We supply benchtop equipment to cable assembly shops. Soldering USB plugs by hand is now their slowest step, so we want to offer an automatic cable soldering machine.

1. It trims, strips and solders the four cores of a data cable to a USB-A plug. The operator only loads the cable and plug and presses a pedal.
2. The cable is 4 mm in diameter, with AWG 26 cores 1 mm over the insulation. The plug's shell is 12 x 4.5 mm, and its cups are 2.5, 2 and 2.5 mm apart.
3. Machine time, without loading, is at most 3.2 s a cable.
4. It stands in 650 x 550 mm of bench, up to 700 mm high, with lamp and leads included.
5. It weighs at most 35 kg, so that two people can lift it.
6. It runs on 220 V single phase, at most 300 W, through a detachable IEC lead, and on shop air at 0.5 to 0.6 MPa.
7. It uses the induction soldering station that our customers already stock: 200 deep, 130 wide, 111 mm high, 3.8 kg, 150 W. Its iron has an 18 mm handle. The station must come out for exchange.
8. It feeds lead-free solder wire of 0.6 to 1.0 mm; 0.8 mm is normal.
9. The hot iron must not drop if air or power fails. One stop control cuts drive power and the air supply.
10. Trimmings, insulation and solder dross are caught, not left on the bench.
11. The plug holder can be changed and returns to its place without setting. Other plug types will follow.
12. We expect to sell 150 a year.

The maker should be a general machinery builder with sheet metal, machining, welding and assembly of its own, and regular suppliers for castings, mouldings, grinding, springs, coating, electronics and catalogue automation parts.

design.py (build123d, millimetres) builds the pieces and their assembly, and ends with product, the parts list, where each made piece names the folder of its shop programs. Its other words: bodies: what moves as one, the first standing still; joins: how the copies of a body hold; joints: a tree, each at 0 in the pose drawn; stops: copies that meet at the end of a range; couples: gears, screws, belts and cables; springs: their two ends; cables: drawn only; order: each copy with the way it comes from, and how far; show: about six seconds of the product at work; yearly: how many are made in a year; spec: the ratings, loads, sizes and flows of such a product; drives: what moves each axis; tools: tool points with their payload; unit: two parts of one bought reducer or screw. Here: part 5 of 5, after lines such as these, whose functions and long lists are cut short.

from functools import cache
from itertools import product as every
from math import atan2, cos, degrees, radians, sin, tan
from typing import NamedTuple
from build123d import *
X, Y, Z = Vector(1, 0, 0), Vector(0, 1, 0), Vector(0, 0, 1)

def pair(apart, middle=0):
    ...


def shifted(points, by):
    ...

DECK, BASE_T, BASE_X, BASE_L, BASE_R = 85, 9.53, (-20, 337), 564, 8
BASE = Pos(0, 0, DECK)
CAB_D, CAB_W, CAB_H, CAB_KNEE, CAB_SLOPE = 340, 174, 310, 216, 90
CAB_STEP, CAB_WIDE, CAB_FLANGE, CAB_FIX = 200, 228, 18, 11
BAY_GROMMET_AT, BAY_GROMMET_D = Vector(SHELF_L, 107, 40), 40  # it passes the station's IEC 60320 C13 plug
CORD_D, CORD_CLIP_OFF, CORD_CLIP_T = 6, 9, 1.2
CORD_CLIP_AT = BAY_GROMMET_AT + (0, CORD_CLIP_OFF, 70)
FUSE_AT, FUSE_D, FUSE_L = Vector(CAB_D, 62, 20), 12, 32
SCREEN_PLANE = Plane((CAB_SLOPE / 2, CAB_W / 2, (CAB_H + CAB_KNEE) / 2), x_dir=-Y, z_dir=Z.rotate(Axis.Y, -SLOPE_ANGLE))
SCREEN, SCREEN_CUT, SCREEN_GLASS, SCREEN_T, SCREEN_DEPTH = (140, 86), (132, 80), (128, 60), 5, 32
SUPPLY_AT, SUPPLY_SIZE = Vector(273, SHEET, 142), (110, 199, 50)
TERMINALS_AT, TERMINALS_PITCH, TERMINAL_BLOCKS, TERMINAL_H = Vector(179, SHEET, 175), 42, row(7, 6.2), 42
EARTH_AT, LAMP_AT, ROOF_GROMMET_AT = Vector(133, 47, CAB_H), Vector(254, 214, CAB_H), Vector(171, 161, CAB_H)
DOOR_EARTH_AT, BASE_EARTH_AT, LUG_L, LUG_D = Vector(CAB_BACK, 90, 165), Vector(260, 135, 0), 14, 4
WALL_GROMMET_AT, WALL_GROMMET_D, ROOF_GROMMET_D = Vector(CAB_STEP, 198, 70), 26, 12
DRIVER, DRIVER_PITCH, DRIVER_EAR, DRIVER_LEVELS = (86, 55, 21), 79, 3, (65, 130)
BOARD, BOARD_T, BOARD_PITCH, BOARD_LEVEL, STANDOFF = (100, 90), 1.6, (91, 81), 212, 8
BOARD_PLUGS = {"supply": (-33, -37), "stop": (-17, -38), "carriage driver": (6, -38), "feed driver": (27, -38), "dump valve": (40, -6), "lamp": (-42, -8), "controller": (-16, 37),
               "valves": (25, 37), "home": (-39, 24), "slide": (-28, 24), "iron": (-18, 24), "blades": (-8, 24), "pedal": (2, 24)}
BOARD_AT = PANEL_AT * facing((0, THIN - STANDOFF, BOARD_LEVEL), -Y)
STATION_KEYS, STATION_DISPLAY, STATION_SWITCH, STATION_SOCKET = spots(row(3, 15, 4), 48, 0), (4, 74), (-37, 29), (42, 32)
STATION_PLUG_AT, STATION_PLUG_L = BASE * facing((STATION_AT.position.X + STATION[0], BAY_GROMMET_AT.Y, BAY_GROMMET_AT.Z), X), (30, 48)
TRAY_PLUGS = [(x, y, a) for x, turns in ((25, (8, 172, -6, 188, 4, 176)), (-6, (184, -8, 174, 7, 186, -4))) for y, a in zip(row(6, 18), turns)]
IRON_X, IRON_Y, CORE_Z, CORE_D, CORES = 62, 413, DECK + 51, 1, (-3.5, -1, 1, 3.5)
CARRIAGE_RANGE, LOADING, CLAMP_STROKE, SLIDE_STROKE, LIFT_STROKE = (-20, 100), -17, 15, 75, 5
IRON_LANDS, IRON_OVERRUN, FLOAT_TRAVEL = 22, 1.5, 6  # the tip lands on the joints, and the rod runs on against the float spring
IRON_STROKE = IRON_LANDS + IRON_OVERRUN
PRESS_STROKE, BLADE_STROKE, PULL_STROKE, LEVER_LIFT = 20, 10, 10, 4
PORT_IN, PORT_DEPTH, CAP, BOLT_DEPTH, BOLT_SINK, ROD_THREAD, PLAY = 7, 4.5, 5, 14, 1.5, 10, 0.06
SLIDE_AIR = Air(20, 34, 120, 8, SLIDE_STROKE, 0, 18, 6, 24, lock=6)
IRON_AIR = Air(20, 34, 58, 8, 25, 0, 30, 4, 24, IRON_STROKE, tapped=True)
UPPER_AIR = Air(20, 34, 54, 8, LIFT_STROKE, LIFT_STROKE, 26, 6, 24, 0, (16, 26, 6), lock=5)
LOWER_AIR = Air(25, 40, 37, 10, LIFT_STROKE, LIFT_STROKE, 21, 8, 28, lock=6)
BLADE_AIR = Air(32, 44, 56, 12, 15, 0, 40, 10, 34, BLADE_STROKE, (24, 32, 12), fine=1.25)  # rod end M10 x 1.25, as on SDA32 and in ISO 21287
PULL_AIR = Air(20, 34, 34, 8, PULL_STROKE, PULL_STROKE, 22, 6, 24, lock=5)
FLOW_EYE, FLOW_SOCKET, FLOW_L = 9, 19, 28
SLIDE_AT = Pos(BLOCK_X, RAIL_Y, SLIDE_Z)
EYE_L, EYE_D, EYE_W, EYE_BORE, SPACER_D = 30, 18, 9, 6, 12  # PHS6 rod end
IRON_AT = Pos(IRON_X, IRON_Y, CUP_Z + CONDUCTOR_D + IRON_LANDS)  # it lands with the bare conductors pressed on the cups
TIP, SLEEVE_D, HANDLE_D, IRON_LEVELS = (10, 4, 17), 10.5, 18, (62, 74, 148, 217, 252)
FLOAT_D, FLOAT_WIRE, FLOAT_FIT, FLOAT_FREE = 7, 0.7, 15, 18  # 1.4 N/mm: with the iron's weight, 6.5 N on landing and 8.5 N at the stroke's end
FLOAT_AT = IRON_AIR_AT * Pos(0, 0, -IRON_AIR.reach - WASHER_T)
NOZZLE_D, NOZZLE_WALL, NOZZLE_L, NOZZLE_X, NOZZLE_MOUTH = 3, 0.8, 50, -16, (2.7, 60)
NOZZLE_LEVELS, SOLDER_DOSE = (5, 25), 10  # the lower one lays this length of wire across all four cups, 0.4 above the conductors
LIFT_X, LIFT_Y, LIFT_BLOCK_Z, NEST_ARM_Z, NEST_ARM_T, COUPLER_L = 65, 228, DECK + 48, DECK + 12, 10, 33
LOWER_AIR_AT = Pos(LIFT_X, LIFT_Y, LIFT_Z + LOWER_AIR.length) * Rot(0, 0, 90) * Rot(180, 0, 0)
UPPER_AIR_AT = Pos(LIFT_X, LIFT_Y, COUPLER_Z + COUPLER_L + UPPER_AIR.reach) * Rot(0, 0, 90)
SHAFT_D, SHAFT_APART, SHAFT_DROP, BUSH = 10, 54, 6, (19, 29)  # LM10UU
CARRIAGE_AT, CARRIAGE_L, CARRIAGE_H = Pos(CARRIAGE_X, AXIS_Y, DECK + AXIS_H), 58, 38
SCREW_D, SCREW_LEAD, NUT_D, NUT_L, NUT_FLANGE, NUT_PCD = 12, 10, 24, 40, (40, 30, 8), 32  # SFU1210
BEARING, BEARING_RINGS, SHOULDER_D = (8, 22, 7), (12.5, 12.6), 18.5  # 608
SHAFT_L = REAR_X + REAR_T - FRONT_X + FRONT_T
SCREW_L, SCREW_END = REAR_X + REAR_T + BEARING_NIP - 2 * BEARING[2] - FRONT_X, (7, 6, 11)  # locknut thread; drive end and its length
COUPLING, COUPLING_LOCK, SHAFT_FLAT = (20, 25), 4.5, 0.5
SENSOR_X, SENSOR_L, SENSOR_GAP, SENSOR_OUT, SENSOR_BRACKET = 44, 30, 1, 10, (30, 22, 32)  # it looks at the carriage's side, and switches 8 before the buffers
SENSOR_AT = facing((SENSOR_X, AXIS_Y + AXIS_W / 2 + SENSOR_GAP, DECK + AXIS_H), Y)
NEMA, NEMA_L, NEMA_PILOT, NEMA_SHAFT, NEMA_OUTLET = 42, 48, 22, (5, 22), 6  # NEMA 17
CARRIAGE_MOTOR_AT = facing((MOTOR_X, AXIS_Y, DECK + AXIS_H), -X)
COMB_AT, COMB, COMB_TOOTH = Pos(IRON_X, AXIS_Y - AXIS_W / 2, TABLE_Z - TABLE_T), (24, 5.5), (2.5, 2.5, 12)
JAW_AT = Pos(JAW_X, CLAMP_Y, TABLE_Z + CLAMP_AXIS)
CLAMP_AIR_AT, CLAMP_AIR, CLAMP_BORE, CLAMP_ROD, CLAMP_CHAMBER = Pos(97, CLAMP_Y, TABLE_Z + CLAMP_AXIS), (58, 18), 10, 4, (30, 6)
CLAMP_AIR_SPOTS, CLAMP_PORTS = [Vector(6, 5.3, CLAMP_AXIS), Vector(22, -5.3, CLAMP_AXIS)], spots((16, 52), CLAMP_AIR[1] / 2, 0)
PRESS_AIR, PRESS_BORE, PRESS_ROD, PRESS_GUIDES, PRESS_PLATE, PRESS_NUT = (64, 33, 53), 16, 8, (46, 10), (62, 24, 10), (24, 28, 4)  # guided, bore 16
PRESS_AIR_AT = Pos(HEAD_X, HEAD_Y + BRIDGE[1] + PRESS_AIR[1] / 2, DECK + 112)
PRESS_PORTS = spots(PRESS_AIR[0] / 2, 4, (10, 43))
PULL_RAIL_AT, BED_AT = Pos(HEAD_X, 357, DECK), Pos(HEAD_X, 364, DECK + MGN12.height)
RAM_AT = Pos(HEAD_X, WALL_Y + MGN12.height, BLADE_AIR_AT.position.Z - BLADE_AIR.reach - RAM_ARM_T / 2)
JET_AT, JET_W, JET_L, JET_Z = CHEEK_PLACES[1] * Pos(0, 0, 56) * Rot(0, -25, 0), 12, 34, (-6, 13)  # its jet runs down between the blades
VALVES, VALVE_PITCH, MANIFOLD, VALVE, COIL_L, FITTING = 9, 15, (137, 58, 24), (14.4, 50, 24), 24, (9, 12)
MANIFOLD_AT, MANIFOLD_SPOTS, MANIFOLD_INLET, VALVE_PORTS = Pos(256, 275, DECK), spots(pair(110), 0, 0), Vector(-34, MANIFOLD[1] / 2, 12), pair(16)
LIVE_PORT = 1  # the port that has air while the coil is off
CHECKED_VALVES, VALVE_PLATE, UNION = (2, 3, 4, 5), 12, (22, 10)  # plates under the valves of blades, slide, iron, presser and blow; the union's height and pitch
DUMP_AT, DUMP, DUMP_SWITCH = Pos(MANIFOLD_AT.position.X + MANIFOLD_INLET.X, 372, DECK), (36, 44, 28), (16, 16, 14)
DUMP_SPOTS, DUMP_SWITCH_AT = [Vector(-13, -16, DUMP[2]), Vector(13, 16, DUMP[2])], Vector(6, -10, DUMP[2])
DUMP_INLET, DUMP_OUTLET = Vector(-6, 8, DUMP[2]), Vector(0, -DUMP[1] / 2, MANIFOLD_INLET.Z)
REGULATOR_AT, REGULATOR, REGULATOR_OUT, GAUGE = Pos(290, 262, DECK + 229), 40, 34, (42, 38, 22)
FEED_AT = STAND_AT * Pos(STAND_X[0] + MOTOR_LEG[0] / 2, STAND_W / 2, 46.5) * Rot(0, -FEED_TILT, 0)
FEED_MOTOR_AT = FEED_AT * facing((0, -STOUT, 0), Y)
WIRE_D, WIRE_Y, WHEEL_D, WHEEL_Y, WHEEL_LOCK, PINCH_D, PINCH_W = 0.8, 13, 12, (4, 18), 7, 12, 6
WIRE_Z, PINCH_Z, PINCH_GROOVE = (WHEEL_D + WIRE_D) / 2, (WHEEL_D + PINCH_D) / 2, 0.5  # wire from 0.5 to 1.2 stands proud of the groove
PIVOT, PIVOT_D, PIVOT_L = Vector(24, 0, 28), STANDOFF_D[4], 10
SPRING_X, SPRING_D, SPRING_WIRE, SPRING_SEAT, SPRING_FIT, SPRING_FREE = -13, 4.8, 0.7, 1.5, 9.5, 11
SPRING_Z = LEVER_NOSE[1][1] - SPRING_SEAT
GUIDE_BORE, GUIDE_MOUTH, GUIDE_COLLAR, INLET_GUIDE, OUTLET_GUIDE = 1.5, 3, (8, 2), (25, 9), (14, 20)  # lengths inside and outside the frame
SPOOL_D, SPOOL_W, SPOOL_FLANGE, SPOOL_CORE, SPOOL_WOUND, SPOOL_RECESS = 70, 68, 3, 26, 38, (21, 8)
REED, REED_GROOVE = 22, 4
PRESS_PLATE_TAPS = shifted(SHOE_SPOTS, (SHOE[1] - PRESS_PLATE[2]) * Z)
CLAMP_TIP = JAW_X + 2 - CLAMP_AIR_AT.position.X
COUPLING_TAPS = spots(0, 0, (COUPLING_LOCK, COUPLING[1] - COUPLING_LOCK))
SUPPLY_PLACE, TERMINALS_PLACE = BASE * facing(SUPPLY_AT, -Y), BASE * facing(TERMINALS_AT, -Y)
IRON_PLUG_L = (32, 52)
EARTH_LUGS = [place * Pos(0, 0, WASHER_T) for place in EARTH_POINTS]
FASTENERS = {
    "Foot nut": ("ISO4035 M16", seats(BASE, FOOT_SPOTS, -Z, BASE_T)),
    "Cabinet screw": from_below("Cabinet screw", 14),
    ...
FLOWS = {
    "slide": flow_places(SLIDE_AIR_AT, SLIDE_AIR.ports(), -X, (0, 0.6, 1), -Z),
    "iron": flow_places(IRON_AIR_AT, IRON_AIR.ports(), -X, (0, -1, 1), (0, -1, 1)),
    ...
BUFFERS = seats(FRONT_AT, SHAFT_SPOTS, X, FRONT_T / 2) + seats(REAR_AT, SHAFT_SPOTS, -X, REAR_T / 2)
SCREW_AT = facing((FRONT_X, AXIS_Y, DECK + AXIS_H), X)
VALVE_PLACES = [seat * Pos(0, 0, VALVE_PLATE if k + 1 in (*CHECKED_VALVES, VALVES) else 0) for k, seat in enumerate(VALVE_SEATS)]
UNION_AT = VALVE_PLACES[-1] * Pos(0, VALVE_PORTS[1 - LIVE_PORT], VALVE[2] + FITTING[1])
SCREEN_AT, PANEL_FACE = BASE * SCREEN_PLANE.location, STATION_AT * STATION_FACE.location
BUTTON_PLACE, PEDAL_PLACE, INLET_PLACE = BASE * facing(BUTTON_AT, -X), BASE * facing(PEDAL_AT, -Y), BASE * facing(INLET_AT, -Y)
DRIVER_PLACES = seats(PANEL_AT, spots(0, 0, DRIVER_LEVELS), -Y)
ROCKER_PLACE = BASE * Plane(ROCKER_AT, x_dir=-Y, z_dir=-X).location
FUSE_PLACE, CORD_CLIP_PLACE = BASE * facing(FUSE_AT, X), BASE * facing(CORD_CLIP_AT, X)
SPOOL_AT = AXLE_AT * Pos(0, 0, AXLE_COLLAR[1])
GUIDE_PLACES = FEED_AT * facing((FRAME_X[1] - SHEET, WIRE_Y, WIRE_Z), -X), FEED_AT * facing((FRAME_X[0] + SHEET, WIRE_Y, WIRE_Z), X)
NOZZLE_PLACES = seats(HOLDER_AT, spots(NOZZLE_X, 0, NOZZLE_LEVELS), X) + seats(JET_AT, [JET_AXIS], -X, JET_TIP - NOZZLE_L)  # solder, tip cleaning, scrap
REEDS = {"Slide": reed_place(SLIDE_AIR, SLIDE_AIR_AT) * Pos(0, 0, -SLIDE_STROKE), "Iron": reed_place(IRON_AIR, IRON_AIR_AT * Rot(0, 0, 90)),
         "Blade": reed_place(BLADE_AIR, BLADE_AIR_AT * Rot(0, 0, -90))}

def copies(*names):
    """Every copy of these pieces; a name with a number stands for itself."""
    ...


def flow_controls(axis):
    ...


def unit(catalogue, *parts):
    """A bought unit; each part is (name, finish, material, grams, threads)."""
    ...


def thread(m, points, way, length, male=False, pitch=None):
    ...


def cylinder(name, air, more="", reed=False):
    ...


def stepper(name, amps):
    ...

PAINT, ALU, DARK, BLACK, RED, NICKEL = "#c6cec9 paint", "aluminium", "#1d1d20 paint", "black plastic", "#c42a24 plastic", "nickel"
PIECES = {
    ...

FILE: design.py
    **cylinder("Iron", IRON_AIR, ", female rod, stroke nut, reed switch", reed=True),
    **cylinder("Upper lift", UPPER_AIR, ", stroke nut"),
    **cylinder("Lower lift", LOWER_AIR),
    **cylinder("Blade", BLADE_AIR, ", stroke nut, reed switch", reed=True),
    **cylinder("Pull", PULL_AIR),
    **unit(f"guided air cylinder, bore {PRESS_BORE}, stroke 25, stroke nut", ("Press cylinder", ALU, "aluminium 6063-T6", 220, *thread(5, PRESS_PORTS, -X, PORT_DEPTH)),
           ("Press rod", "chrome", "steel C45", 200, *thread(4, PRESS_PLATE_TAPS, Z, PRESS_PLATE[2] - 2))),
    **unit(f"free-mount air cylinder, bore {CLAMP_BORE}, stroke {CLAMP_STROKE}", ("Clamp cylinder", ALU, "aluminium 6063-T6", 35, *thread(5, CLAMP_PORTS, -Y, PORT_DEPTH)),
           ("Clamp rod", "chrome", "stainless steel 304", 8, *thread(CLAMP_ROD, [CLAMP_TIP * X], X, 16, male=True))),
    **unit("rod end PHS6", ("Rod eye", NICKEL, "steel C45", 25, *thread(SLIDE_AIR.thread, [EYE_L * Z], -Z, ROD_THREAD + 3))),
    **unit("floating joint M6 to M8", ("Rod coupler", NICKEL, "steel C45", 40, *thread(LOWER_AIR.thread, [Vector()], Z, ROD_THREAD + 2),
                                       *thread(UPPER_AIR.thread, [COUPLER_L * Z], -Z, ROD_THREAD + 2))),
    **unit(f"hardened and ground shaft {SHAFT_D} h6 x {SHAFT_L:g}", ("Guide shaft", "chrome", "hardened shaft steel", 148)),
    **unit("sealed linear ball bushing LM10UU", ("Ball bushing", "steel", "bearing steel 100Cr6", 30)),
    **unit("rubber buffer ring 9.7 x 15 x 15", ("Buffer", "black rubber", "rubber NBR", 2)),
    **unit("ball screw SFU1210, ends machined", ("Ball screw", "steel", "bearing steel 100Cr6", 190, *thread(8, [(SCREW_L + 2 * BEARING[2]) * Z], Z, SCREW_END[0], male=True, pitch=1)),
           ("Ball nut", "steel", "bearing steel 100Cr6", 140)),
    **unit("beam coupling 20 x 25, bores 5 and 6", ("Coupling", ALU, "aluminium 7075-T6", 17, *thread(4, shifted(COUPLING_TAPS, 3 * X), X, COUPLING[0] / 2 - 3))),
    **unit("inductive sensor M8, 2 mm on all metals (factor 1), 24 V 0.2 W", ("Home sensor", NICKEL, "brass C360", 15, *thread(8, [2 * Z], Z, SENSOR_L - 3, male=True, pitch=1))),
    **stepper("Carriage", 2), **stepper("Feed", 1.5),
    **unit("lead-free solder wire 0.8 on its spool", ("Spool", "#2f9461 plastic", "PS", 35), ("Solder coil", "tin", "tin", 220)),
}

IRON = ("Iron tip", "Iron sleeve", "Iron handle", "Iron band", "Iron grip", "Iron boot")
BODIES = {
    "frame": [],
    "carriage": copies("Carriage block", "Ball bushing", "Bushing washer", "Bushing screw", "Ball nut", "Ball nut screw", "Carriage dowel", "Carriage plate", "Carriage plate screw", "Core comb", "Comb screw",
                       "Cable stop", "Cable stop screw", "Clamp cylinder", "Clamp cylinder screw", *flow_controls("clamp")),
    "ball screw": copies("Ball screw", "Screw locknut", "Coupling", "Coupling set screw", "Carriage rotor", *(f"Bearing inner ring-{k}" for k in (1, 2, 3))),
    "jaw": copies("Clamp rod", "Cable jaw", "Jaw nut"),
    "presser": copies("Press rod", "Press shoe", "Shoe screw", "Core presser", "Presser screw"),
    "blade frame": copies("Pull block", "Pull rod", "Pull rod nut", "Blade bed", "Bed screw", "Blade wall", "Blade wall screw", "Blade rail", "Blade rail screw", "Blade roof", "Blade roof screw",
                          "Blade cylinder", "Blade reed switch", "Blade cylinder screw", "Blade-2", "Blade-3", "Blade spacer-3", "Blade spacer-4", "Blade shim",
                          "Blade dowel-3", "Blade dowel-4", "Lower blade screw", *flow_controls("blades")),
    "ram": copies("Blade block", "Blade rod", "Blade ram", "Ram screw", "Trim blade", "Blade-1", "Blade spacer-1", "Blade spacer-2", "Blade dowel-1", "Blade dowel-2",
                  "Upper blade screw"),
    "slide": copies("Column block-1", "Block wiper-1", "Block wiper-2", "Slide plate", "Slide washer", "Slide screw", "Top plate", "Top plate screw", "Slide cylinder", "Slide reed switch",
                    "Slide cylinder screw", "Iron cylinder", "Iron reed switch", "Iron cylinder screw", "Iron rail", "Iron rail screw", "Nozzle arm", "Nozzle arm screw", "Nozzle post",
                    "Post screw", "Nozzle holder", "Holder washer", "Holder screw", "Nozzle-1", "Nozzle-2", "Nozzle set screw", "Comb leg", "Comb leg screw", "Comb arm", "Comb arm screw",
                    *flow_controls("slide"), *flow_controls("iron")),
    "iron rod": copies("Iron rod", "Float washer", "Float screw"),
    "iron": copies("Iron block", "Iron bracket", "Iron bracket screw", "Float spring", "Iron cap", "Iron cap screw", *IRON),
    "lift rods": copies("Upper lift rod", "Upper lift nut", "Rod coupler", "Lower lift nut", "Lower lift rod"),
    "nest": copies("Column block-2", "Block wiper-3", "Block wiper-4", "Lift bracket", "Lift bracket screw", "Nest arm", "Nest arm screw", "Lower lift cylinder", "Lower lift screw",
                   "Nest block", "Nest block screw", "Nest arm dowel", "Nest dowel", "Plug nest", "Nest magnet", "Nest screw", "USB plug-1", *flow_controls("lower lift")),
    "feed wheel": copies("Feed rotor", "Feed wheel", "Wheel set screw"),
    "feed lever": copies("Feed lever", "Wheel pin", "Release pin"),
    "pinch wheel": copies("Pinch wheel"),
    "spool": copies("Spool", "Solder coil"),
}


def point(place, at=(0, 0, 0)):
    return [round(v, 3) for v in (place * Pos(at)).position]


def joint(name, kind, on, moves, at, axis, span=None, **more):
    return {"name": name, "type": kind, "on": on, "moves": moves, "at": at, "axis": list(axis), **({"range": list(span)} if span else {}), **more}


JOINTS = [
    joint("carriage", "slide", "frame", "carriage", point(CARRIAGE_AT), X, CARRIAGE_RANGE),
    joint("ball screw", "hinge", "frame", "ball screw", point(SCREW_AT), X),
    joint("clamp", "slide", "carriage", "jaw", point(JAW_AT), -X, (0, CLAMP_STROKE)),
    joint("press", "slide", "frame", "presser", point(PRESS_AIR_AT), -Z, (0, PRESS_STROKE)),
    joint("pull", "slide", "frame", "blade frame", point(BED_AT), -Y, (0, PULL_STROKE)),
    joint("blades", "slide", "blade frame", "ram", point(RAM_AT), -Z, (0, BLADE_STROKE)),
    joint("slide", "slide", "frame", "slide", point(SLIDE_AT), Z, (0, SLIDE_STROKE)),
    joint("iron", "slide", "slide", "iron rod", point(FLOAT_AT), -Z, (0, IRON_STROKE)),
    joint("iron float", "slide", "iron rod", "iron", point(FLOAT_AT), Z, (0, FLOAT_TRAVEL)),
    joint("upper lift", "slide", "frame", "lift rods", point(UPPER_AIR_AT), Z, (0, LIFT_STROKE)),
    joint("lower lift", "slide", "lift rods", "nest", point(LOWER_AIR_AT), Z, (0, LIFT_STROKE)),
    joint("feed", "hinge", "frame", "feed wheel", point(FEED_AT), Y),
    joint("feed lever", "hinge", "frame", "feed lever", point(FEED_AT, PIVOT), Y, (0, LEVER_LIFT)),
    joint("pinch wheel", "hinge", "feed lever", "pinch wheel", point(FEED_AT, (0, WIRE_Y, PINCH_Z)), Y),
    joint("spool", "hinge", "frame", "spool", point(SPOOL_AT), Y),
]
AIR_AXES = {"clamp": ("Clamp", CLAMP_BORE, CLAMP_ROD), "press": ("Press", PRESS_BORE, PRESS_ROD), "pull": ("Pull", PULL_AIR.bore, PULL_AIR.rod),
            "blades": ("Blade", BLADE_AIR.bore, BLADE_AIR.rod), "slide": ("Slide", SLIDE_AIR.bore, SLIDE_AIR.rod), "iron": ("Iron", IRON_AIR.bore, IRON_AIR.rod),
            "upper lift": ("Upper lift", UPPER_AIR.bore, UPPER_AIR.rod), "lower lift": ("Lower lift", LOWER_AIR.bore, LOWER_AIR.rod)}
RATED_MPA, PEAK_MPA, BLOW_MPA = 0.5, 0.6, 0.15


def thrust(bore, rod, pressure):
    """On the rod's side of the piston."""
    return round(0.785 * (bore ** 2 - rod ** 2) * pressure)


# One cycle: carriage 1.1 s, clamp and stripping 0.45 s, slide down and up 0.6 s (the solder is fed meanwhile), iron and dwell 0.65 s; 2.8 s in all, 1,280 pieces an hour
AIR_SPEEDS = {"clamp": 150, "press": 200, "pull": 100, "blades": 100, "slide": 250, "iron": 150, "upper lift": 100, "lower lift": 100}
DRIVES = [
    {"joint": "carriage", "by": copies("Carriage motor", "Carriage rotor"), "rated": 140, "peak": 280, "speed": 250},
    {"joint": "feed", "by": copies("Feed motor", "Feed rotor"), "rated": 0.3, "peak": 0.4, "speed": 260},  # 27 mm/s of wire
    *({"joint": axis, "by": copies(f"{name} cylinder", f"{name} rod"), "rated": thrust(bore, rod, RATED_MPA), "peak": thrust(bore, rod, PEAK_MPA), "speed": AIR_SPEEDS[axis]}
      for axis, (name, bore, rod) in AIR_AXES.items()),
]
STOPS = [
    {"joint": "carriage", "at": CARRIAGE_RANGE[0], "between": ["Ball bushing-1", "Buffer-1"]},
    {"joint": "carriage", "at": CARRIAGE_RANGE[1], "between": ["Ball bushing-3", "Buffer-3"]},
    {"joint": "feed lever", "at": 0, "between": copies("Pinch wheel", "Feed wheel")},
    {"joint": "feed lever", "at": LEVER_LIFT, "between": copies("Release pin", "Feed frame")},
    {"joint": "iron float", "at": 0, "between": copies("Iron bracket", "Float screw")},
    {"joint": "iron float", "at": FLOAT_TRAVEL, "between": copies("Iron bracket", "Float washer")},
    *({"joint": j["name"], "at": end, "between": copies(f"{AIR_AXES[j['name']][0]} rod", f"{AIR_AXES[j['name']][0]} cylinder")}
      for j in JOINTS if j["name"] in AIR_AXES for end in j["range"]),
]


def joined(kind, names, to):
    return [[copy, to, kind] for copy in copies(*names)]


END_WALL_NUTS, INNER_WALL_NUTS = ([f"{where} clinch nut-{k}" for where in ("Floor", "Door") for k in numbers] for numbers in ((1, 2), (3, 4)))
JOINS = [
    *joined("weld", ["End wall", "Inner wall"], "Hood-1"),  # edge seams, TIG, dressed
    *joined("weld", ["End wall", "Inner wall"], "Bay shelf-1"),  # spot welds
    ["Spool axle-1", "Feeder stand-1", "weld"],  # fillet round the collar
    *joined("press", END_WALL_NUTS, "End wall-1"),
    *joined("press", [*INNER_WALL_NUTS, "Wall clinch nut"], "Inner wall-1"),
    *joined("press", ["Roof clinch nut"], "Hood-1"),
    *joined("press", ["Driver clinch nut", "Board standoff", "Plate standoff"], "Component plate-1"),
    *joined("press", ["Bay clinch nut"], "Bay shelf-1"),
    *joined("press", ["Lever pivot", "Thumb clinch nut"], "Feed frame-1"),
    *joined("press", ["Wheel pin", "Release pin"], "Feed lever-1"),
    *joined("press", ["Column dowel", "Datum pin"], "Base plate-1"),
    *joined("press", ["Nest arm dowel"], "Nest arm-1"),
    *joined("press", ["Blade dowel-1", "Blade dowel-2"], "Blade ram-1"),
    *joined("press", ["Blade dowel-3", "Blade dowel-4"], "Blade bed-1"),
    ["Dross wool-1", "Dross cup-1", "press"],  # stuffed in by hand, and drawn as a solid plug
    ["Nest magnet-1", "Plug nest-1", "glue"],
    *joined("magnet", ["Bin magnet-1", "Bin magnet-2"], "Scrap bin-1"),
    *joined("magnet", ["Bin magnet-3", "Bin magnet-4"], "Solder dish-1"),
    *joined("press", ["Nest dowel"], "Nest block-1"),
    *joined("press", ["Carriage dowel"], "Carriage block-1"),
    *([f"Buffer-{k + 1}", f"Guide shaft-{k % 2 + 1}", "press"] for k in range(len(BUFFERS))),
    ["Bearing inner ring-1", "Ball screw-1", "press"],  # on a k5 journal, drawn at its nominal size
    ["Iron handle-1", "Iron cap-1", "clamp"],
    *joined("snap", ["Mains switch", "Roof grommet"], "Hood-1"),
    ["Wall grommet-1", "Inner wall-1", "snap"],
    ["Bay grommet-1", "Bay shelf-1", "snap"],
    ["Soldering station-1", "Base plate-1", "rests"],  # between its stop and the back of the bay
    ["USB plug-1", "Plug nest-1", "rests"],
    *([f"USB plug-{k + 2}", "Tray-1", "rests"] for k in range(len(TRAY_PLUGS))),
]


def put(way, travel, *names):
    return {"put": [c for name in names for c in ([name] if name[0] == "@" else copies(name))], "from": [round(v, 4) for v in way], "travel": travel}


def led_in(name, *moves):
    return {"put": [name] if name[0] == "@" else copies(name), "path": [[round(v, 3) for v in move] for move in moves]}


def first(*names):
    return {"put": copies(*names)}


def fit(*names, travel=None):
    """Fasteners, each along its own axis."""
    steps = []
    for name in names:
        standard, places = FASTENERS[name]
        length = float(standard.rpartition("x")[2]) if standard[:7] in ("ISO4762", "ISO7380", "ISO7045", "ISO4026", "ISO2338") else 8
        ways = {}
        for copy, place in zip(copies(name), places):
            ways.setdefault(tuple(round(v, 4) + 0 for v in place.z_axis.direction), []).append(copy)
        steps += [put(way, travel or length + 2, *group) for way, group in ways.items()]
    return steps


def fit_flow_controls(axis):
    names = flow_controls(axis)
    return [put(place.z_axis.direction, 10, *names[2 * k:2 * k + 2]) for k, place in enumerate(FLOWS[axis])]


def group(name, *steps):
    return {"group": name, "steps": list(steps)}


def bearing(k):
    return f"Bearing inner ring-{k}", f"Bearing outer ring-{k}"


EARTH_STACK = ("Toothed lock washer", "Earth lug", "Earth nut")
FEED_X, FEED_Z = FEED_AT.x_axis.direction, FEED_AT.z_axis.direction
ORDER = [
    group("clamp unit", first("Clamp cylinder", "Clamp rod"), put(-X, 20, "Jaw nut"), put(-X, 15, "Cable jaw"), *fit_flow_controls("clamp")),
    group("sensor probe", first("Home sensor"), put(Y, 22, "Sensor nut-2")),
    group("sensor unit", first("Sensor bracket"), put(Y, 14, "@sensor probe"), put(-Y, 14, "Sensor nut-1")),
    group("carriage drive", first("Motor block"), put(X, 30, "Carriage motor", "Carriage rotor"), *fit("Carriage motor screw")),
    group("carriage axis", first("Carriage block"), put(-X, 32, "Ball bushing-1", "Ball bushing-2"), put(X, 32, "Ball bushing-3", "Ball bushing-4"),
          *fit("Bushing washer", "Bushing screw"), put(X, 120, "Ball screw", "Ball nut"), *fit("Ball nut screw"), put(X, 120, "Guide shaft"), put(-X, 32, "Buffer-1", "Buffer-2"), put(X, 36, "Buffer-3", "Buffer-4"),
          put(-X, 10, *bearing(1)), put(-X, 32, "Front block"), put(X, 40, "Bearing block"), put(X, 36, *bearing(2)), put(X, 30, *bearing(3)), put(X, 22, "Screw locknut"),
          put(X, 22, "Bearing retainer"), *fit("Retainer screw", "Shaft set screw"), put(X, 16, "Coupling"), *fit("Carriage dowel"),
          put(Z, 12, "Carriage plate"), *fit("Carriage plate screw"), put(-Y, 10, "Core comb"), *fit("Comb screw"), put(Z, 10, "Cable stop"), *fit("Cable stop screw"),
          put(Z, 20, "@clamp unit"), *fit("Clamp cylinder screw")),
    group("ram unit", first("Blade block"), put(Y, 10, "Blade ram"), *fit("Ram screw"), put(Y, 10, "Blade dowel-1", "Blade dowel-2"), put(Y, 10, "Trim blade"),
          put(Y, 10, "Blade spacer-1", "Blade spacer-2"), put(Y, 10, "Blade-1"), *fit("Upper blade screw")),
    group("blade wall unit", first("Blade wall"), put(Y, 10, "Blade rail"), *fit("Blade rail screw")),
    group("blade drive", first("Blade roof"), put(Z, 55, "Blade cylinder", "Blade rod", "Blade reed switch"), *fit("Blade cylinder screw")),
    group("blade head", first("Pull block"), put(Z, 10, "Blade bed"), *fit("Bed screw"), put(Y, 10, "Blade dowel-3", "Blade dowel-4"), put(Y, 10, "Blade shim"), put(Y, 10, "Blade-2"),
          put(Y, 10, "Blade spacer-3", "Blade spacer-4"), put(Y, 10, "Blade-3"), *fit("Lower blade screw"), put(-Y, 20, "@blade wall unit"), *fit("Blade wall screw"),
          put(Z, 65, "@ram unit"), put(Z, 55, "@blade drive"), *fit("Blade roof screw"), *fit_flow_controls("blades")),
    group("pull drive", first("Pull bracket"), put(-Y, 35, "Pull cylinder", "Pull rod"), *fit("Pull cylinder screw"), put(Y, 16, "Pull rod nut"), *fit_flow_controls("pull")),
    group("scrap jet", first("Jet block"), put(JET_AT.x_axis.direction, 20, "Nozzle-3"), *fit("Jet set screw")),
    group("press unit", first("Press cylinder", "Press rod"), put(-Z, 10, "Press shoe"), *fit("Shoe screw"), put(Y, 10, "Core presser"), *fit("Presser screw"),
          *fit_flow_controls("press")),
    group("dross catcher", first("Dross box"), put(-X, 14, "Dross cup"), put(-X, 42, "Dross wool"), *fit("Dross lock screw"), put(Z, 10, "Dross hanger"), *fit("Dross box screw")),
    group("nest arm unit", first("Nest arm"), *fit("Nest arm dowel")),
    group("change nest", first("Plug nest"), *fit("Nest magnet")),
    group("nest lift", first("Column block-2", "Block wiper-3", "Block wiper-4"), put(-X, 10, "Lift bracket"), *fit("Lift bracket screw"), put(-Z, 20, "@nest arm unit"),
          *fit("Nest arm screw"), put(Z, 10, "Lower lift cylinder", "Lower lift rod"), *fit("Lower lift screw"), put(Z, 16, "Lower lift nut"), put(Z, 14, "Rod coupler"),
          *fit_flow_controls("lower lift"), put(Z, 10, "Nest block"), *fit("Nest block screw", "Nest dowel"), put(Z, 10, "@change nest"), *fit("Nest screw")),
    group("lift drive", first("Lift head"), put(-Z, 45, "Upper lift cylinder", "Upper lift rod"), *fit("Upper lift screw"), put(-Z, 16, "Upper lift nut"), *fit_flow_controls("upper lift")),
    group("iron slide", first("Iron block"), put(Y, 10, "Iron bracket"), *fit("Iron bracket screw"), put(Z, 12, "Float spring"), *fit("Float washer")),
    group("slide head", first("Top plate"), put(Z, 32, "Slide cylinder", "Slide rod", "Slide reed switch"), *fit("Slide cylinder screw"), put(-Z, 16, "Slide rod nut"), put(-Z, 25, "Rod eye"),
          put(Z, 50, "Iron cylinder", "Iron rod", "Iron reed switch"), *fit("Iron cylinder screw"), *fit_flow_controls("slide"), *fit_flow_controls("iron")),
    group("main slide", first("Column block-1", "Block wiper-1", "Block wiper-2"), put(-X, 10, "Slide plate"), *fit("Slide washer", "Slide screw"), put(Y, 10, "Iron rail"), *fit("Iron rail screw"),
          put(Z, 80, "@iron slide"), put(Z, 70, "@slide head"), *fit("Top plate screw"), put(-Z, 30, "Float screw"), put(Y, 20, *IRON),
          put(Y, 15, "Iron cap"), *fit("Iron cap screw")),
    group("nozzle unit", first("Nozzle arm"), put(-X, 20, "Nozzle post"), *fit("Post screw"), put(-Y, 10, "Comb leg"), *fit("Comb leg screw"), put(Y, 10, "Comb arm"),
          *fit("Comb arm screw"), put(-X, 20, "Nozzle holder"), *fit("Holder washer", "Holder screw"), put(-X, 55, "Nozzle-1", "Nozzle-2"), *fit("Nozzle set screw")),
    group("column", first("Upright"), put(X, 10, "Gusset"), *fit("Gusset screw"), put(-X, 20, "Column rail"), *fit("Rail screw"), put(Z, 320, "@nest lift"),
          put(Z, 220, "@lift drive"), *fit("Lift head screw"), put(Z, 250, "@main slide"), put(-Z, 30, "Eye spacer"), *fit("Eye screw"), put(-X, 70, "@nozzle unit"),
          *fit("Nozzle arm screw")),
    group("lever unit", first("Feed lever"), put(Y, 10, "Pinch wheel"), put(Y, 18, "Wheel pin")),
    group("feeder stand", first("Feeder stand"), put(Y, 10, "Spool axle")),
    group("feed head", first("Feed frame"), led_in("Thumb clinch nut", -4 * FEED_Z, 20 * Y), put(-Y, 12, "Lever pivot"),
          led_in("Outlet guide", 22 * FEED_X, 20 * Y), *fit("Outlet guide nut", travel=22), led_in("Inlet guide", -11 * FEED_X, 20 * Y), *fit("Inlet guide nut")),
    group("pressure screw", first("Thumb screw"), put(-FEED_Z, 14, "Thumb locknut")),
    group("feed drive", first("Feed motor", "Feed rotor"), put(Y, 20, "Feed wheel"), *fit("Wheel set screw")),
    group("feeder", {"put": ["@feeder stand"]}, put(Y, 10, "@feed head"), put(-Y, 28, "@feed drive"), *fit("Feed motor screw"), put(Y, 25, "@lever unit"),
          *fit("Pivot washer", "Pivot screw"), put(-FEED_X, 20, "Release pin"), put(Y, 16, "Feed spring"), put(FEED_Z, 14, "@pressure screw")),
    group("end wall unit", first("End wall"), put(Z, 8, *END_WALL_NUTS[:2]), put(-X, 8, *END_WALL_NUTS[2:])),
    group("inner wall unit", first("Inner wall"), put(Z, 8, *INNER_WALL_NUTS[:2]), put(-X, 8, *INNER_WALL_NUTS[2:]), *fit("Wall clinch nut")),
    group("bay unit", first("Bay shelf"), *fit("Bay clinch nut")),
    group("controls", first("Component plate"), *fit("Driver clinch nut"), put(Y, 10, "Board standoff"), put(-Y, 22, "Plate standoff"), put(-Y, 10, "Stepper driver"), *fit("Driver screw"),
          put(-Y, 10, "Interface board"), *fit("Board screw")),
    group("cabinet shell", first("Hood"), *fit("Roof clinch nut"), put(-Y, 25, "@end wall unit"), put(Y, 180, "@bay unit"), put(Y, 60, "@inner wall unit")),
    group("cabinet", {"put": ["@cabinet shell"]}, put(Z, 10, "Earth screw-1"), *(led_in(f"{name}-1", -15 * Z, CAB_D * X) for name in EARTH_STACK),
          put(X, 150, "Bay grommet"),
          put(SCREEN_PLANE.z_dir, 40, "Touch screen", "Screen glass"), led_in("Screen clip", -36 * SCREEN_PLANE.z_dir, CAB_D * X), put(-X, 28, "Mains switch", "Mains rocker"),
          put(-X, 38, "Stop button", "Stop cap"), put(X, CAB_D, "Button nut"), put(Z, 8, "Roof grommet"), put(-X, 8, "Wall grommet"), put(-Y, 22, "Mains inlet"),
          *fit("Inlet screw"), led_in("Inlet nut", 25 * Y, -50 * Z), put(-Y, 14, "Pedal socket"), led_in("Socket nut", 25 * Y, -50 * Z),
          led_in("Mains terminals", 25 * Y, 200 * X), *fit("Terminal washer", "Terminal screw"), led_in("Power supply", 25 * Y, 140 * X), *fit("Supply screw"),
          led_in("@controls", -30 * Y, 130 * X), *fit("Component plate screw")),
    group("door unit", first("Door"), put(X, 10, "Earth screw-2"), *(put(-X, 10, f"{name}-2") for name in EARTH_STACK), put(X, 36, "Fuse holder"), put(-X, 36, "Fuse nut")),
    # The base lies on an open stand, where a straight driver reaches it from below, until the feet go in
    first("Base plate"), *fit("Column dowel", "Datum pin"), put(Z, 10, "Pull rail"), *fit("Pull rail screw"),
    put(Y, 70, "@blade head"), put(-Y, 20, "@pull drive"), *fit("Pull bracket screw"), put(Z, 60, "@carriage axis"), *fit("End block screw"),
    put(X, 20, "@carriage drive"), *fit("Motor block screw", "Coupling set screw"), put(Z, 20, "@sensor unit"), *fit("Sensor bracket screw"),
    put(Z, 60, "Head cheek"), *fit("Cheek screw"), put(Y, 10, "@scrap jet"), *fit("Jet block screw"), put(Z, 80, "Head bridge"), *fit("Bridge screw"),
    put(Y, 20, "@press unit"), *fit("Press cylinder screw"), put(Z, 60, "@column"), *fit("Column screw"), led_in("@dross catcher", 25 * Z, 100 * Y), *fit("Hanger screw"),
    put(Z, 20, "Manifold", "Valve", "Valve coil", "Valve plug", "Check plate", "Blow regulator", "Blow union"), put(Z, 20, "Dump valve"), put(Z, 10, "Foot cap"),
    *fit("Manifold screw", "Dump valve screw", "Foot cap screw", "Base earth screw"), *(put(Z, 10, f"{name}-3") for name in EARTH_STACK),
    put(Z, 260, "@cabinet"), *fit("Cabinet screw"),
    put(Y, 10, "Regulator", "Regulator knob", "Gauge"), *fit("Regulator screw"), put(Z, 20, "@feeder"), *fit("Stand screw"), put(Y, 70, "Spool", "Solder coil"),
    *fit("Spool washer", "Spool screw"), put(Z, 14, "Lamp neck", "Lamp head", "Lamp switch", "Lamp bezel"), led_in("Lamp nut", -15 * Z, -30 * Y, 120 * X),
    put(-X, 260, "Soldering station", "Station panel", "Station key", "Station display", "Station switch", "Station plug", "Iron plug", "Plug boot"), put(-X, 20, "Station stop"),
    *fit("Station stop screw"), put(X, 10, "Cord clip"), *fit("Cord clip screw"), put(X, 36, "@door unit"), *fit("Door screw"),
    put(Y, 250, "Guard"), *fit("Guard screw"), put(-X, 60, "Tray"), *fit("Tray screw"), put(-Z, 10, "Bin magnet"), put(-Z, 10, "Scrap bin"), put(-Z, 10, "Solder dish"),
    *fit("Foot nut"), put(-Z, 22, "Levelling foot", "Foot stud"),
    put(Z, 45, *(f"USB plug-{k + 2}" for k in range(len(TRAY_PLUGS)))), led_in("USB plug-1", 3 * Z, -40 * Y),
]


def mouth(place, at=(0, 0, 0), way=Z, body="frame"):
    """Where a lead or tube leaves a part, and which way it heads."""
    start = (place * Pos(at)).position
    return body, start, ((place * Pos(Vector(at) + Vector(way))).position - start).normalized()


def cable(d, finish, start, *way):
    """From one mouth to another through (x, y, z) on the frame or (x, y, z, body)."""
    *between, end = way
    bodies = [start[0], *((*p, "frame")[3] for p in between), end[0]]
    points = [start[1], *(Vector(p[:3]) for p in between), end[1]]
    middle = [((b - a).normalized() * (c - b).length + (c - b).normalized() * (b - a).length).normalized() for a, b, c in zip(points, points[1:], points[2:])]
    return {"d": d, "finish": finish, "through": [[body, [round(v, 2) for v in p], [round(v, 3) for v in heading]] for body, p, heading in zip(bodies, points, [start[2], *middle, -end[2]])]}


def valve_port(number, port):
    return mouth(VALVE_PLACES[number - 1], (0, VALVE_PORTS[port], VALVE[2] + FITTING[1]))


def air_line(axis, port, body, valve, *way):
    """Port 0 of a cylinder draws its rod in, port 1 drives it out."""
    rest = 1 if axis in ("slide", "pull", "upper lift", "lower lift") else 0
    return cable(4, BLACK, mouth(FLOWS[axis][port], (FLOW_SOCKET, 0, FLOW_EYE), X, body), *way, valve_port(valve, LIVE_PORT if port == rest else 1 - LIVE_PORT))


def union_port(number):
    return mouth(UNION_AT, (0, pair(UNION[1])[number], UNION[0]))


def earth_lug(number):
    return mouth(EARTH_LUGS[number], (LUG_L, 0, LUG_D / 2 + 0.2), X)


def board_plug(name):
    return mouth(BOARD_AT, (*BOARD_PLUGS[name], BOARD_T + (9 if name in ("controller", "valves") else 7)))


def board_terminal(name, pin=0):
    return mouth(BOARD_AT, (BOARD_PLUGS[name][0] + pin, BOARD_PLUGS[name][1] - 5, BOARD_T + 5), (0, -1, 0.8))


def driver_plug(number, x):
    return mouth(DRIVER_PLACES[number], (x, DRIVER[1] / 2 - 6, DRIVER[2] - 8))


def terminal(block, side):
    """One of a block's two clamps; side 1 is the one toward the door."""
    return mouth(TERMINALS_PLACE, (14 * side, TERMINAL_BLOCKS[block], -TERMINAL_H), -Z)


def inlet_pin(x, z):
    return mouth(INLET_PLACE, (x, z, -18), -Z)


def rocker_pin(x, z):
    return mouth(ROCKER_PLACE, (x, z, -24), -Z)


def supply_terminal(x):
    return mouth(SUPPLY_PLACE, (x, 8 - SUPPLY_SIZE[1] / 2, -18), -Z)


def through_wall(dy, dz):
    """Both sides of the wall grommet."""
    return [(CAB_STEP + dx, WALL_GROMMET_AT.Y + dy, DECK + WALL_GROMMET_AT.Z + dz) for dx in (-5, 7)]


def reed_lead(place, body):
    return mouth(place, (0, 0, REED / 2), Z, body)


# Supply rails
#   220 V, 1.4 A: inlet > 5 A fuse in the door > both poles of the mains switch > terminals > power supply and soldering station
#   Earth, one conductor a clamp: inlet, supply, station and a stud each on roof, door and base
#   24 V, 6.5 A: power supply > interface board, 5 A fuse > touch screen with PLC, lamp, sensors, valve coils, stop relays
#   24 V behind both stop relays and a charging resistor that a third relay bridges, 2.9 A at most: both stepper drivers and the dump valve
#   36 V, 150 W: soldering station > iron, with its sensor and earth in the same lead
#   Air, 0.5 MPa: regulator > soft-start dump valve > valve island > two tubes a cylinder
#   Air, 0.15 MPa: valve 9 on its regulator plate > Y > tip-cleaning nozzle and scrap nozzle, once a cycle; its live port is plugged
#   With air on and the coils off, clamp and blades are open, presser, iron and slide up, the nest down and the blade frame forward
#   Without air, the check plates under valves 2 to 5 hold the lifting lines of blades, slide, iron and presser, and their buttons let them go
#   The 4 x 2.5 tubes go 6 mm over the nozzles and the outlet guide's spigot; they are drawn solid, and end at the tips
#   The station's three-core cord and every lead with several cores are drawn as one cable that ends on one terminal
# Drivers and inputs; every PLC input and output switches to ground
#   Carriage motor 2 A: lower driver; feed motor 1.5 A: upper driver; a six-core cable each brings power, step, direction and the opto-couplers' 10 mA feeds
#   Valve coils: nine PLC outputs, by the board and a ten-core cable; stop relays: one PLC output each
#   Home sensor, three reed switches, pedal, pressure switch, stop button, voltage behind the relays: eight PLC inputs, by the board
#   Stop button: one contact drops both relays, which cuts the drivers and vents all cylinders but for the four lifting lines; the other tells the PLC, which shifts no valve and holds the relays off
#   At a reset on the screen the PLC tries each relay alone, and closes both only if neither has welded; the lamp has its own switch
#   The carriage moves only while the pressure switch and all three reed switches are made
LIVE, NEUTRAL, EARTH, GREY = "#6b4226 plastic", "#2456a8 plastic", "#7fae2e plastic", "grey plastic"
PE_1, PE_2, PE_3, N_1, N_2, L_1, L_2 = range(len(TERMINAL_BLOCKS))
CORD_X = CORD_CLIP_AT.X + CORD_D / 2 + CORD_CLIP_T
CABLES = [
    cable(WIRE_D, "tin", mouth(SPOOL_AT, (0, -(SPOOL_WOUND + WIRE_D) / 2, FEED_AT.position.Y + WIRE_Y - SPOOL_AT.position.Y), -X),
          mouth(GUIDE_PLACES[0], -INLET_GUIDE[1] * Z, -Z)),
    cable(WIRE_D, "tin", mouth(GUIDE_PLACES[0], -INLET_GUIDE[1] * Z), mouth(GUIDE_PLACES[1], -OUTLET_GUIDE[1] * Z)),
    cable(4, BLACK, mouth(GUIDE_PLACES[1], -OUTLET_GUIDE[1] * Z, -Z), (45, 162, 384), (-3, 200, 311), (-28, 258, 260, "slide"), (-26, 325, 224, "slide"), (-24, 385, 173, "slide"),
          mouth(NOZZLE_PLACES[0], way=-Z, body="slide")),
    cable(4, BLACK, mouth(NOZZLE_PLACES[1], way=-Z, body="slide"), (-22, 402, 174, "slide"), (-22, 352, 202, "slide"), (2, 300, 186, "slide"), (26, 222, 172), (70, 191, 175),
          (135, 204, 200), (199, 239, 213), (284, 241, 226), (312, 253, 212), union_port(0)),
    cable(4, BLACK, mouth(NOZZLE_PLACES[2], way=-Z), (262, 400, 186), (300, 340, 214), (314, 290, 212), union_port(1)),
    cable(5, "black rubber", mouth(PANEL_FACE, (*STATION_SOCKET, IRON_PLUG_L[1])), (-88, 88, 132), (-116, 135, 118), (-133, 170, 132), (-112, 187, 168), (-38, 186, 201), (40, 184, 215),
          (110, 187, 235), (140, 240, 285), (130, 305, 385, "slide"), (97, 352, 432, "slide"), (72, 396, 440, "iron"), mouth(IRON_AT, IRON_LEVELS[-1] * Z, body="iron")),
    cable(6, BLACK, mouth(REGULATOR_AT, (-REGULATOR / 2 - 16, 0, 0), -X), (227, 272, 302), (228, 322, 240), (220, 372, 180), mouth(DUMP_AT, DUMP_INLET + FITTING[1] * Z)),
    cable(6, BLACK, mouth(DUMP_AT, DUMP_OUTLET - FITTING[1] * Y, -Y), mouth(MANIFOLD_AT, MANIFOLD_INLET + FITTING[1] * Y, Y)),
    air_line("pull", 0, "frame", 1, (122, 291, 157), (148, 280, 188), (184, 270, 180)),
    air_line("pull", 1, "frame", 1, (122, 274, 157), (148, 278, 180), (182, 283, 172)),
    air_line("blades", 0, "blade frame", 2, (209, 306, 192)),
    air_line("blades", 1, "blade frame", 2, (213, 298, 228)),
    air_line("slide", 0, "slide", 3, (52, 303, 370, "slide"), (70, 317, 403, "slide"), (100, 322, 410, "slide"), (135, 296, 398, "slide"), (175, 268, 310), (216, 267, 225)),
    air_line("slide", 1, "slide", 3, (44, 275, 379, "slide"), (45, 296, 372, "slide"), (53, 315, 384, "slide"), (72, 325, 407, "slide"), (97, 329, 410, "slide"), (135, 300, 395, "slide"),
             (178, 282, 310), (220, 283, 230)),
    air_line("iron", 0, "slide", 4, (108, 349, 352, "slide"), (128, 338, 390, "slide"), (166, 322, 396, "slide"), (198, 306, 345), (222, 294, 270), (238, 286, 210)),
    air_line("iron", 1, "slide", 4, (106, 349, 394, "slide"), (132, 336, 420, "slide"), (174, 316, 414, "slide"), (206, 296, 350), (226, 286, 280), (238, 272, 220)),
    air_line("press", 0, "frame", 5, (218, 355, 232), (250, 304, 208)),
    air_line("press", 1, "frame", 5, (212, 388, 294), (240, 374, 322), (252, 336, 298), (254, 288, 228)),
    air_line("clamp", 0, "carriage", 6, (136, 470, 242, "carriage"), (126, 368, 382), (122, 326, 412), (132, 282, 406), (175, 265, 388), (222, 268, 345), (260, 280, 222)),
    air_line("clamp", 1, "carriage", 6, (149, 470, 242, "carriage"), (134, 370, 378), (128, 328, 408), (139, 288, 401), (178, 272, 383), (220, 276, 338), (250, 272, 225)),
    air_line("upper lift", 0, "frame", 7, (125, 200, 242), (195, 243, 225), (268, 246, 198)),
    air_line("upper lift", 1, "frame", 7, (125, 200, 276), (195, 248, 245), (264, 258, 206)),
    air_line("lower lift", 0, "nest", 8, (130, 202, 148), (165, 226, 178), (205, 243, 186), (278, 243, 184)),
    air_line("lower lift", 1, "nest", 8, (130, 200, 130), (165, 230, 168), (205, 249, 178), (276, 255, 188)),

    cable(4, BLACK, mouth(CARRIAGE_MOTOR_AT, (-NEMA / 2 - NEMA_OUTLET, 0, 6 - NEMA_L), -X), (332, 340, 116), (332, 291, 118), (331, 256, 118), (310, 238, 116), (280, 237, 117), (198, 242, 122),
          (167, 223, 140), (177, 205, 149), *through_wall(4, -5), (227, 190, 145), (240, 162, 149), (256, 157, 161), driver_plug(0, -10)),
    cable(4, BLACK, mouth(FEED_MOTOR_AT, (0, NEMA / 2 + NEMA_OUTLET / 2, 12 - NEMA_L), (0.2, 0.2, 1)), (157, 130, 420), (168, 150, 417), (171, 160, 401), (171, 161, 388), (196, 150, 310),
          (238, 153, 238), driver_plug(1, -18)),
    cable(4.5, GREY, mouth(MANIFOLD_AT, (0, -MANIFOLD[1] / 2, 18), (-1, -0.7, 0.3)), (225, 236, 118), (192, 244, 135), (167, 223, 149), (177, 205, 158), *through_wall(3, 4), (228, 192, 168),
          (244, 168, 206), (266, 140, 282), (296, 158, 328), board_plug("valves")),
    cable(3, GREY, mouth(DUMP_AT, DUMP_SWITCH_AT + DUMP_SWITCH[2] * Z), (222, 346, 152), (186, 306, 158), (180, 250, 158), (176, 214, 156), *through_wall(8, 0), (226, 194, 158), (262, 150, 196),
          (312, 152, 268), board_plug("dump valve")),
    cable(3, BLACK, mouth(SENSOR_AT, SENSOR_L * Z), (30, 555, 104), (2, 544, 96), (-9, 490, 90), (-5, 425, 89), (26, 380, 89), (33, 345, 89), (33, 280, 89), (33, 215, 89),
          (58, 186, 89), (135, 186, 98), (172, 191, 138), *through_wall(-3, -6), (223, 174, 175), (226, 159, 296), board_plug("home")),
    cable(2.5, BLACK, reed_lead(REEDS["Slide"], "slide"), (85, 266, 378, "slide"), (85, 266, 390, "slide"), (92, 266, 426, "slide"), (122, 262, 422, "slide"), (146, 246, 330), (140, 226, 240),
          (166, 200, 182), *through_wall(-2, 6), (222, 178, 186), (236, 160, 300), board_plug("slide")),
    cable(2.5, BLACK, reed_lead(REEDS["Iron"], "slide"), (70, 364, 366, "slide"), (80, 336, 409, "slide"), (119, 324, 417, "slide"), (142, 255, 284), (168, 195, 180), *through_wall(-6, 3),
          (221, 174, 183), (242, 159, 297), board_plug("iron")),
    cable(2.5, BLACK, reed_lead(REEDS["Blade"], "blade frame"), (182, 362, 258, "blade frame"), (184, 335, 286, "blade frame"), (175, 250, 250), (170, 198, 172), *through_wall(-6, -1),
          (221, 171, 176), (254, 156, 295), board_plug("blades")),
    cable(2.5, EARTH, inlet_pin(0, 3), (295, 72, 117), (240, 88, 180), (210, 78, 232), terminal(PE_1, 1)),
    cable(2.5, NEUTRAL, inlet_pin(7, -2), (306, 70, 118), (252, 96, 176), (216, 100, 234), (130, 80, 246), rocker_pin(-5, -9)),
    cable(2.5, LIVE, inlet_pin(-7, -2), (290, 50, 106), (250, 70, 98), (236, 96, 96), (262, 104, 97), (284, 72, 101), mouth(FUSE_PLACE, (0, -2.5, -FUSE_L), -Z)),
    cable(2.5, LIVE, mouth(FUSE_PLACE, (0, 2.5, -FUSE_L), -Z), (272, 66, 110), (244, 78, 128), (262, 92, 172), (218, 94, 236), (130, 72, 240), rocker_pin(5, -9)),
    *(cable(2.5, colour, rocker_pin(x, 9), (110, 72 - x, 269), (152, 70 - x, 260 + TERMINAL_BLOCKS[block]), terminal(block, -1)) for colour, block, x in ((NEUTRAL, N_1, -5), (LIVE, L_1, 5))),
    *(cable(2.5, colour, terminal(block, 1), (210, 76 - x / 2, 256 + TERMINAL_BLOCKS[block]), (244 + x / 2, 80 - x / 2, 180), (266 + x, 66, 137), supply_terminal(x))
      for colour, block, x in ((EARTH, PE_3, -18), (NEUTRAL, N_1, -28), (LIVE, L_1, -38))),
    cable(CORD_D, BLACK, terminal(N_2, 1), (203, 90, 258), (CORD_X, BAY_GROMMET_AT.Y, 222), *((CORD_X, BAY_GROMMET_AT.Y, DECK + CORD_CLIP_AT.Z + dz) for dz in (10, 0, -10)),
          (218, 122, 159), (227, 138, 154), (266, 153, 157), (289, 133, 146), (276, 110, 129), mouth(STATION_PLUG_AT, STATION_PLUG_L[1] * Z)),
    cable(2.5, EARTH, terminal(PE_1, -1), (157, 61, 253), (167, 56, 320), (166, 50, 374), earth_lug(0)),
    cable(2.5, EARTH, terminal(PE_2, -1), (182, 84, 242), (250, 96, 246), (300, 104, 200), (318, 128, 215), (330, 122, 244), earth_lug(1)),
    cable(2.5, EARTH, terminal(PE_2, 1), (204, 62, 242), (236, 76, 226), (288, 118, 176), (296, 134, 108), earth_lug(2)),
    *(cable(2.5, colour, supply_terminal(x), (280 + x, 80, 150), (252 + pin, 130, 220), (244 + pin, 173, 244), board_terminal("supply", pin)) for colour, x, pin in ((RED, 20, -2.5), (BLACK, 30, 2.5))),
    cable(5, GREY, board_plug("carriage driver"), (286, 150, 240), (293, 142, 192), driver_plug(0, 18)),
    cable(5, GREY, board_plug("feed driver"), (305, 162, 272), (318, 95, 254), (306, 158, 226), driver_plug(1, 18)),
    cable(8, GREY, mouth(SCREEN_AT, (0, 0, -SCREEN_DEPTH), -Z), (130, 95, 295), (225, 120, 325), board_plug("controller")),
    cable(4, BLACK, mouth(BUTTON_PLACE, -34 * Z, -Z), (200, 128, 260), (252, 160, 259), board_plug("stop")),
    cable(3, BLACK, mouth(PEDAL_PLACE, -10 * Z, -Z), (272, 82, 122), (280, 135, 284), board_plug("pedal")),
    cable(3, BLACK, mouth(BASE, LAMP_AT - 10 * Z, -Z), (250, 194, 365), (232, 150, 330), (230, 160, 294), board_plug("lamp")),
]

product = {
    "name": "USB cable soldering machine",
    "yearly": 150,
    "pieces": PIECES,
    "bodies": BODIES,
    "joins": JOINS,
    "joints": JOINTS,
    "stops": STOPS,
    "drives": DRIVES,
    "couples": [{"follows": "ball screw", "drive": "carriage", "ratio": -360 / SCREW_LEAD, "between": ["Ball screw-1", "Ball nut-1"], "unit": True},
                {"follows": "pinch wheel", "drive": "feed", "between": ["Pinch wheel-1", "Feed wheel-1"], "friction": True}],
    "springs": [{"copy": "Feed spring-1", "from": ["feed lever", point(FEED_AT, (SPRING_X, WIRE_Y, SPRING_Z))], "to": ["frame", point(FEED_AT, (SPRING_X, WIRE_Y, SPRING_Z + SPRING_FIT))]},
                {"copy": "Float spring-1", "from": ["iron", point(FLOAT_AT, -FLOAT_FIT * Z)], "to": ["iron rod", point(FLOAT_AT)]}],
    "tools": [{"on": "Core comb-1", "at": [IRON_X, COMB_AT.position.Y - COMB[1], CORE_Z], "payload_kg": 0.1},
              {"on": "Iron tip-1", "at": point(IRON_AT), "payload_kg": 0.1}],
    "cables": CABLES,
    "order": ORDER,
    "show": [
        {"move": {"slide": SLIDE_STROKE}, "seconds": 0.5},
        {"move": {"carriage": LOADING}, "seconds": 0.3},
        {"move": {"clamp": CLAMP_STROKE}, "seconds": 0.2},
        {"move": {"carriage": CARRIAGE_RANGE[1]}, "seconds": 0.7},
        {"move": {"press": PRESS_STROKE}, "seconds": 0.25},
        {"move": {"blades": BLADE_STROKE}, "seconds": 0.25},
        {"move": {"pull": PULL_STROKE}, "seconds": 0.25},
        {"move": {"press": 0, "blades": 0}, "seconds": 0.25},
        {"move": {"carriage": 0}, "seconds": 0.6},
        {"move": {"slide": 0, "upper lift": LIFT_STROKE, "lower lift": LIFT_STROKE, "pull": 0}, "seconds": 0.5},
        {"move": {"feed": -degrees(2 * SOLDER_DOSE / WHEEL_D), "spool": -degrees(2 * SOLDER_DOSE / (SPOOL_WOUND + WIRE_D))}, "seconds": 0.4},
        {"move": {"iron": IRON_LANDS}, "seconds": 0.3},
        {"move": {"iron": IRON_STROKE, "iron float": IRON_OVERRUN}, "seconds": 0.4},
        {"move": {"iron": 0, "iron float": 0}, "seconds": 0.3},
        {"move": {"slide": SLIDE_STROKE, "upper lift": 0, "lower lift": 0, "clamp": 0}, "seconds": 0.5},
        {"move": {"slide": 0}, "seconds": 0.5},
    ],
    "spec": {"grams": 31000, "mates": [["Motor block-1", "NEMA 17"]], "volts": 220, "watts": 300, "hot": {"Iron tip-1": 315},
             # Four cores take 180 N to trim and 80 N to cut round; presser and jaw push with their cylinders' full force
             "loads": [*({"on": blade, "newtons": newtons, "way": [0, 0, up]} for blade, (up, newtons) in zip(("Trim blade-1", "Blade-1", "Blade-2", "Blade-3"), every((1, -1), (180, 80)))),
                       {"on": "Core comb-1", "newtons": thrust(PRESS_BORE, 0, PEAK_MPA), "way": [0, 0, -1]},
                       {"on": "Cable stop-1", "newtons": thrust(CLAMP_BORE, 0, PEAK_MPA), "way": [-1, 0, 0]}],
             "flows": [{"of": "air", "bar": 10 * BLOW_MPA, "in": point(place, Z), "out": point(place, (NOZZLE_L - 1) * Z), "bore": 1} for place in NOZZLE_PLACES[1:]]},
}
